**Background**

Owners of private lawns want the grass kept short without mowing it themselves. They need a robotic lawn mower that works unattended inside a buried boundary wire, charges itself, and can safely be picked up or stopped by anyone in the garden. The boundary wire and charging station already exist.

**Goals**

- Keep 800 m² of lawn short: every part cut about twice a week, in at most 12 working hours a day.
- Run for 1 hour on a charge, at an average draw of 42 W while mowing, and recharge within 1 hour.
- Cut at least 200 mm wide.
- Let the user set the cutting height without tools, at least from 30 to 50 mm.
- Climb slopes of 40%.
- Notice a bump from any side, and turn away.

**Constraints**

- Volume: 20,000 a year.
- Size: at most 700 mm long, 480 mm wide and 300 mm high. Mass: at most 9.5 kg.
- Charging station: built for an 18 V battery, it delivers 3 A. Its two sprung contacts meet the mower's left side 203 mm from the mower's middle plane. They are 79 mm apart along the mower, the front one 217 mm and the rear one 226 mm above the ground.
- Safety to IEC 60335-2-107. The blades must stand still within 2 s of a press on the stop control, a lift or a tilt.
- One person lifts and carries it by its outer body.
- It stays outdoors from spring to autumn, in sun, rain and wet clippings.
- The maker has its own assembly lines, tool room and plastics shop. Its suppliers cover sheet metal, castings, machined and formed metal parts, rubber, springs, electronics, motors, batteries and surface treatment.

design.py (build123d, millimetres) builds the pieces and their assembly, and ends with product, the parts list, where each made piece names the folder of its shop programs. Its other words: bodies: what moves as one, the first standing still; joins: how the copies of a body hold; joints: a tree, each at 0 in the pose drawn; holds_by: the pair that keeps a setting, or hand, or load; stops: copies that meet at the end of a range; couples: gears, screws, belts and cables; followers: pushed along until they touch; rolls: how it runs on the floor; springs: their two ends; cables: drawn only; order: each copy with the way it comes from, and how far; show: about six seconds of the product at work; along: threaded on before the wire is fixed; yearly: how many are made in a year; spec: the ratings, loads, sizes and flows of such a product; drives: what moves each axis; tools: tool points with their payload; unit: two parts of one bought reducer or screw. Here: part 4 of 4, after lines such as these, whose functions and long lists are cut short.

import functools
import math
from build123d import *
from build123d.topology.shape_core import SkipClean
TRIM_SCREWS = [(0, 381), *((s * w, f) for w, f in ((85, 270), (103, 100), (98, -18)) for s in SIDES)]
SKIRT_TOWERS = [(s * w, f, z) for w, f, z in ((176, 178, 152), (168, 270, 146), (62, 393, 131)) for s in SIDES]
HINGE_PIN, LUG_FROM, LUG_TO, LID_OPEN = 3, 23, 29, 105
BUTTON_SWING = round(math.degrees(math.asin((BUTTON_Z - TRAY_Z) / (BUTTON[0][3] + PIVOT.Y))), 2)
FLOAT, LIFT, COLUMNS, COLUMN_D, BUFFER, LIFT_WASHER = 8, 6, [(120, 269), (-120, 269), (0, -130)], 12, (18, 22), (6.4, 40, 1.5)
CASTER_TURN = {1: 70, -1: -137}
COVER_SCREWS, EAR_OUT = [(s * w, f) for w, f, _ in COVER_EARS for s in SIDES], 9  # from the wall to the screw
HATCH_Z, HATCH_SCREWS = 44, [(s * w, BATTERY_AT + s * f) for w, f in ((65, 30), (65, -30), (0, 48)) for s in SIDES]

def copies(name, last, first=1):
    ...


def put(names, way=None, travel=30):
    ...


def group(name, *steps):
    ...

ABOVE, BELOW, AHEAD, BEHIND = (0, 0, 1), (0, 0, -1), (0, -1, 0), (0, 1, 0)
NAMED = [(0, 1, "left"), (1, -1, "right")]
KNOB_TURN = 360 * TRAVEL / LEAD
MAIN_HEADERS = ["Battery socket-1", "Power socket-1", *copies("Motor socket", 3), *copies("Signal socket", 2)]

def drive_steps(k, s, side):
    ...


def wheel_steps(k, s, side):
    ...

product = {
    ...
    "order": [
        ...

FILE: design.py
        put("Cup wiper-1", BELOW, 12), put("Wiper retainer-1", BELOW, 12), put(copies("Wiper screw", 3), BELOW), put(copies("Guide pin", 2), ABOVE, 20),
        *(step for named in NAMED for step in drive_steps(*named)),
        group("bridge", put("Nut bridge-1"), put("Height nut-1", BELOW), put("Height spindle-1", ABOVE), put("Stop washer-1", BELOW), put("Stop screw-1", BELOW)),
        group("cutter", put("Motor cup-1"), put("Guide bush-1", BELOW, 10), put("Guide bush-2", ABOVE, 10), put("Motor O ring-1", ABOVE, 85), put(["Blade motor stator-1", "Blade motor rotor-1"], ABOVE, 105), put(copies("Motor screw", 4), BELOW), put("@bridge", ABOVE),
              put(copies("Bridge screw", 4), ABOVE)),
        put("@cutter", ABOVE, 145),
        group("main board", put("Main board-1"), put(MAIN_HEADERS, ABOVE, 10)), put("@main board", ABOVE),
        group("front board", put("Front board-1"), put("Signal socket-3", ABOVE, 10)), put("@front board", ABOVE), put(copies("Board screw", 8), ABOVE),
        put("Cover seal-1", ABOVE, 10),
        group("display", put("Display board-1"), put("LCD-1", ABOVE, 10), put([*copies("Signal socket", 5, 4), "Tail socket-1"], BELOW, 10)),
        group("cover", put("Chassis cover-1"), put(copies("Rain washer", 2), ABOVE, 10), put(copies("Rain pin", 2), ABOVE, 15), put(copies("Rain terminal", 2), BELOW, 80), put(copies("Rain nut", 2), BELOW, 80),
              put(["Stop switch-1", "Switch plunger-1"], ABOVE), put("Switch nut-1", BELOW, 80), put("Socket O ring-1", ABOVE, 10), put(["Charging socket-1", "Vent plug-1", "Height gauge-1"], ABOVE), put(copies("Gland nut", 2), BELOW),
              put("Keypad-1", ABOVE, 10), put("@display", BELOW, 80), put(copies("Display screw", 4), BELOW)),  # the keypad's tail goes round the board's rear edge, and is plugged in from below
        put("@cover", ABOVE, 95), put(copies("Cover screw", len(COVER_SCREWS)), ABOVE),
        put("Spindle O ring-1", ABOVE), put("Height knob-1", ABOVE), put("Knob screw-1", ABOVE),
        group("battery", put("Battery-1"), put(copies("Battery pad", 2), ABOVE, 20)), put("@battery", BELOW, 50), put("Hatch gasket-1", BELOW, 10), put("Battery hatch-1", BELOW, 15), put(copies("Hatch screw", len(HATCH_SCREWS)), BELOW),
        put("Blade shield-1", BELOW), put(copies("Shield screw", 4), BELOW), put("Hub key-1", (1, 0, 0), 5), put("Disc hub-1", BELOW), put("Hub washer-1", BELOW), put("Hub screw-1", BELOW),
        group("disc", put("Blade disc-1"), put(copies("Blade insert", 4), BELOW, 20), put(copies("Blade", 4), BELOW, 15), put(copies("Blade screw", 4), BELOW)),
        put("@disc", BELOW), put(copies("Disc screw", 3), BELOW),
        *(step for named in NAMED for step in wheel_steps(*named)),
        put(copies("Chassis stud", 4), ABOVE), put(copies("Shell post", 4), ABOVE, 15), put(copies("Shell stud", 4), ABOVE, 15), put("Charging plug-1", ABOVE, 15),
        group("lid", put("Lid-1"), put("Lid magnet-2", BELOW, 10)),
        group("carrier", put("Contact carrier-1"), put(copies("Charging strip", 2), (1, 0, 0), 12), put(copies("Strip receptacle", 2), (-1, 0, 0), 15)),
        group("shell", put("Shell-1"), put(copies("Stop buffer", len(COLUMNS)), BELOW), put(copies("Sensor magnet", 2), BELOW, 10), put("Trim-1", ABOVE), put(copies("Trim screw", len(TRIM_SCREWS)), BELOW),
              put("Tail insert-1", ABOVE, 50), put(copies("Insert screw", 2), BELOW), put("Lid magnet-1", ABOVE, 10), put("Skirt-1", BELOW, 90), put(copies("Skirt screw", len(SKIRT_TOWERS)), BELOW, 90),
              put("@carrier", (1, 0, 0), 35), put(copies("Carrier screw", 2), (1, 0, 0)), put(copies("Button spring", 2), ABOVE), put("Stop button-1", ABOVE, 50), put(copies("Button washer", 2), ABOVE),
              put(copies("Keeper screw", 2), ABOVE), put("Button pad-1", BELOW), put(copies("Button screw", 2), BELOW), put("@lid", ABOVE), put("Hinge pin-1", (1, 0, 0)), put("Hinge pin-2", (-1, 0, 0))),
        put("@shell", ABOVE, 200), {"put": ["Lift washer-1"], "path": [[0, 0, -15], [30, 22, 0], [0, 0, -105]]},  # round the left caster
        put(copies("Lift washer", len(COLUMNS), 2), BELOW, 120), put(copies("Lift screw", len(COLUMNS)), BELOW),
    ],
    "show": [
        {"move": {"lid": LID_OPEN}, "seconds": 0.9},
        {"move": {"height knob": KNOB_TURN}, "seconds": 1.1},
        {"move": {"lid": 0, "left swivel": -CASTER_TURN[1], "right swivel": -CASTER_TURN[-1], "blade spindle": 720}, "seconds": 0.9},
        {"move": {"roll": 600, "blade spindle": 5400, "left caster wheel": 780, "right caster wheel": 780}, "seconds": 2.3, "steady": True},
        {"move": {"shell float": FLOAT, "blade spindle": 5760}, "seconds": 0.2},
        {"move": {"shell float": 0, "roll": 520, "blade spindle": 6480, "left caster wheel": 676, "right caster wheel": 676}, "seconds": 0.5},
        {"move": {"stop button": BUTTON_SWING, "blade spindle": 6660}, "seconds": 0.4},
    ],
    "spec": {"size": [430, 630, 270], "grams": 8500, "volts": 18, "watts": 42, "run_hours": 1},
}
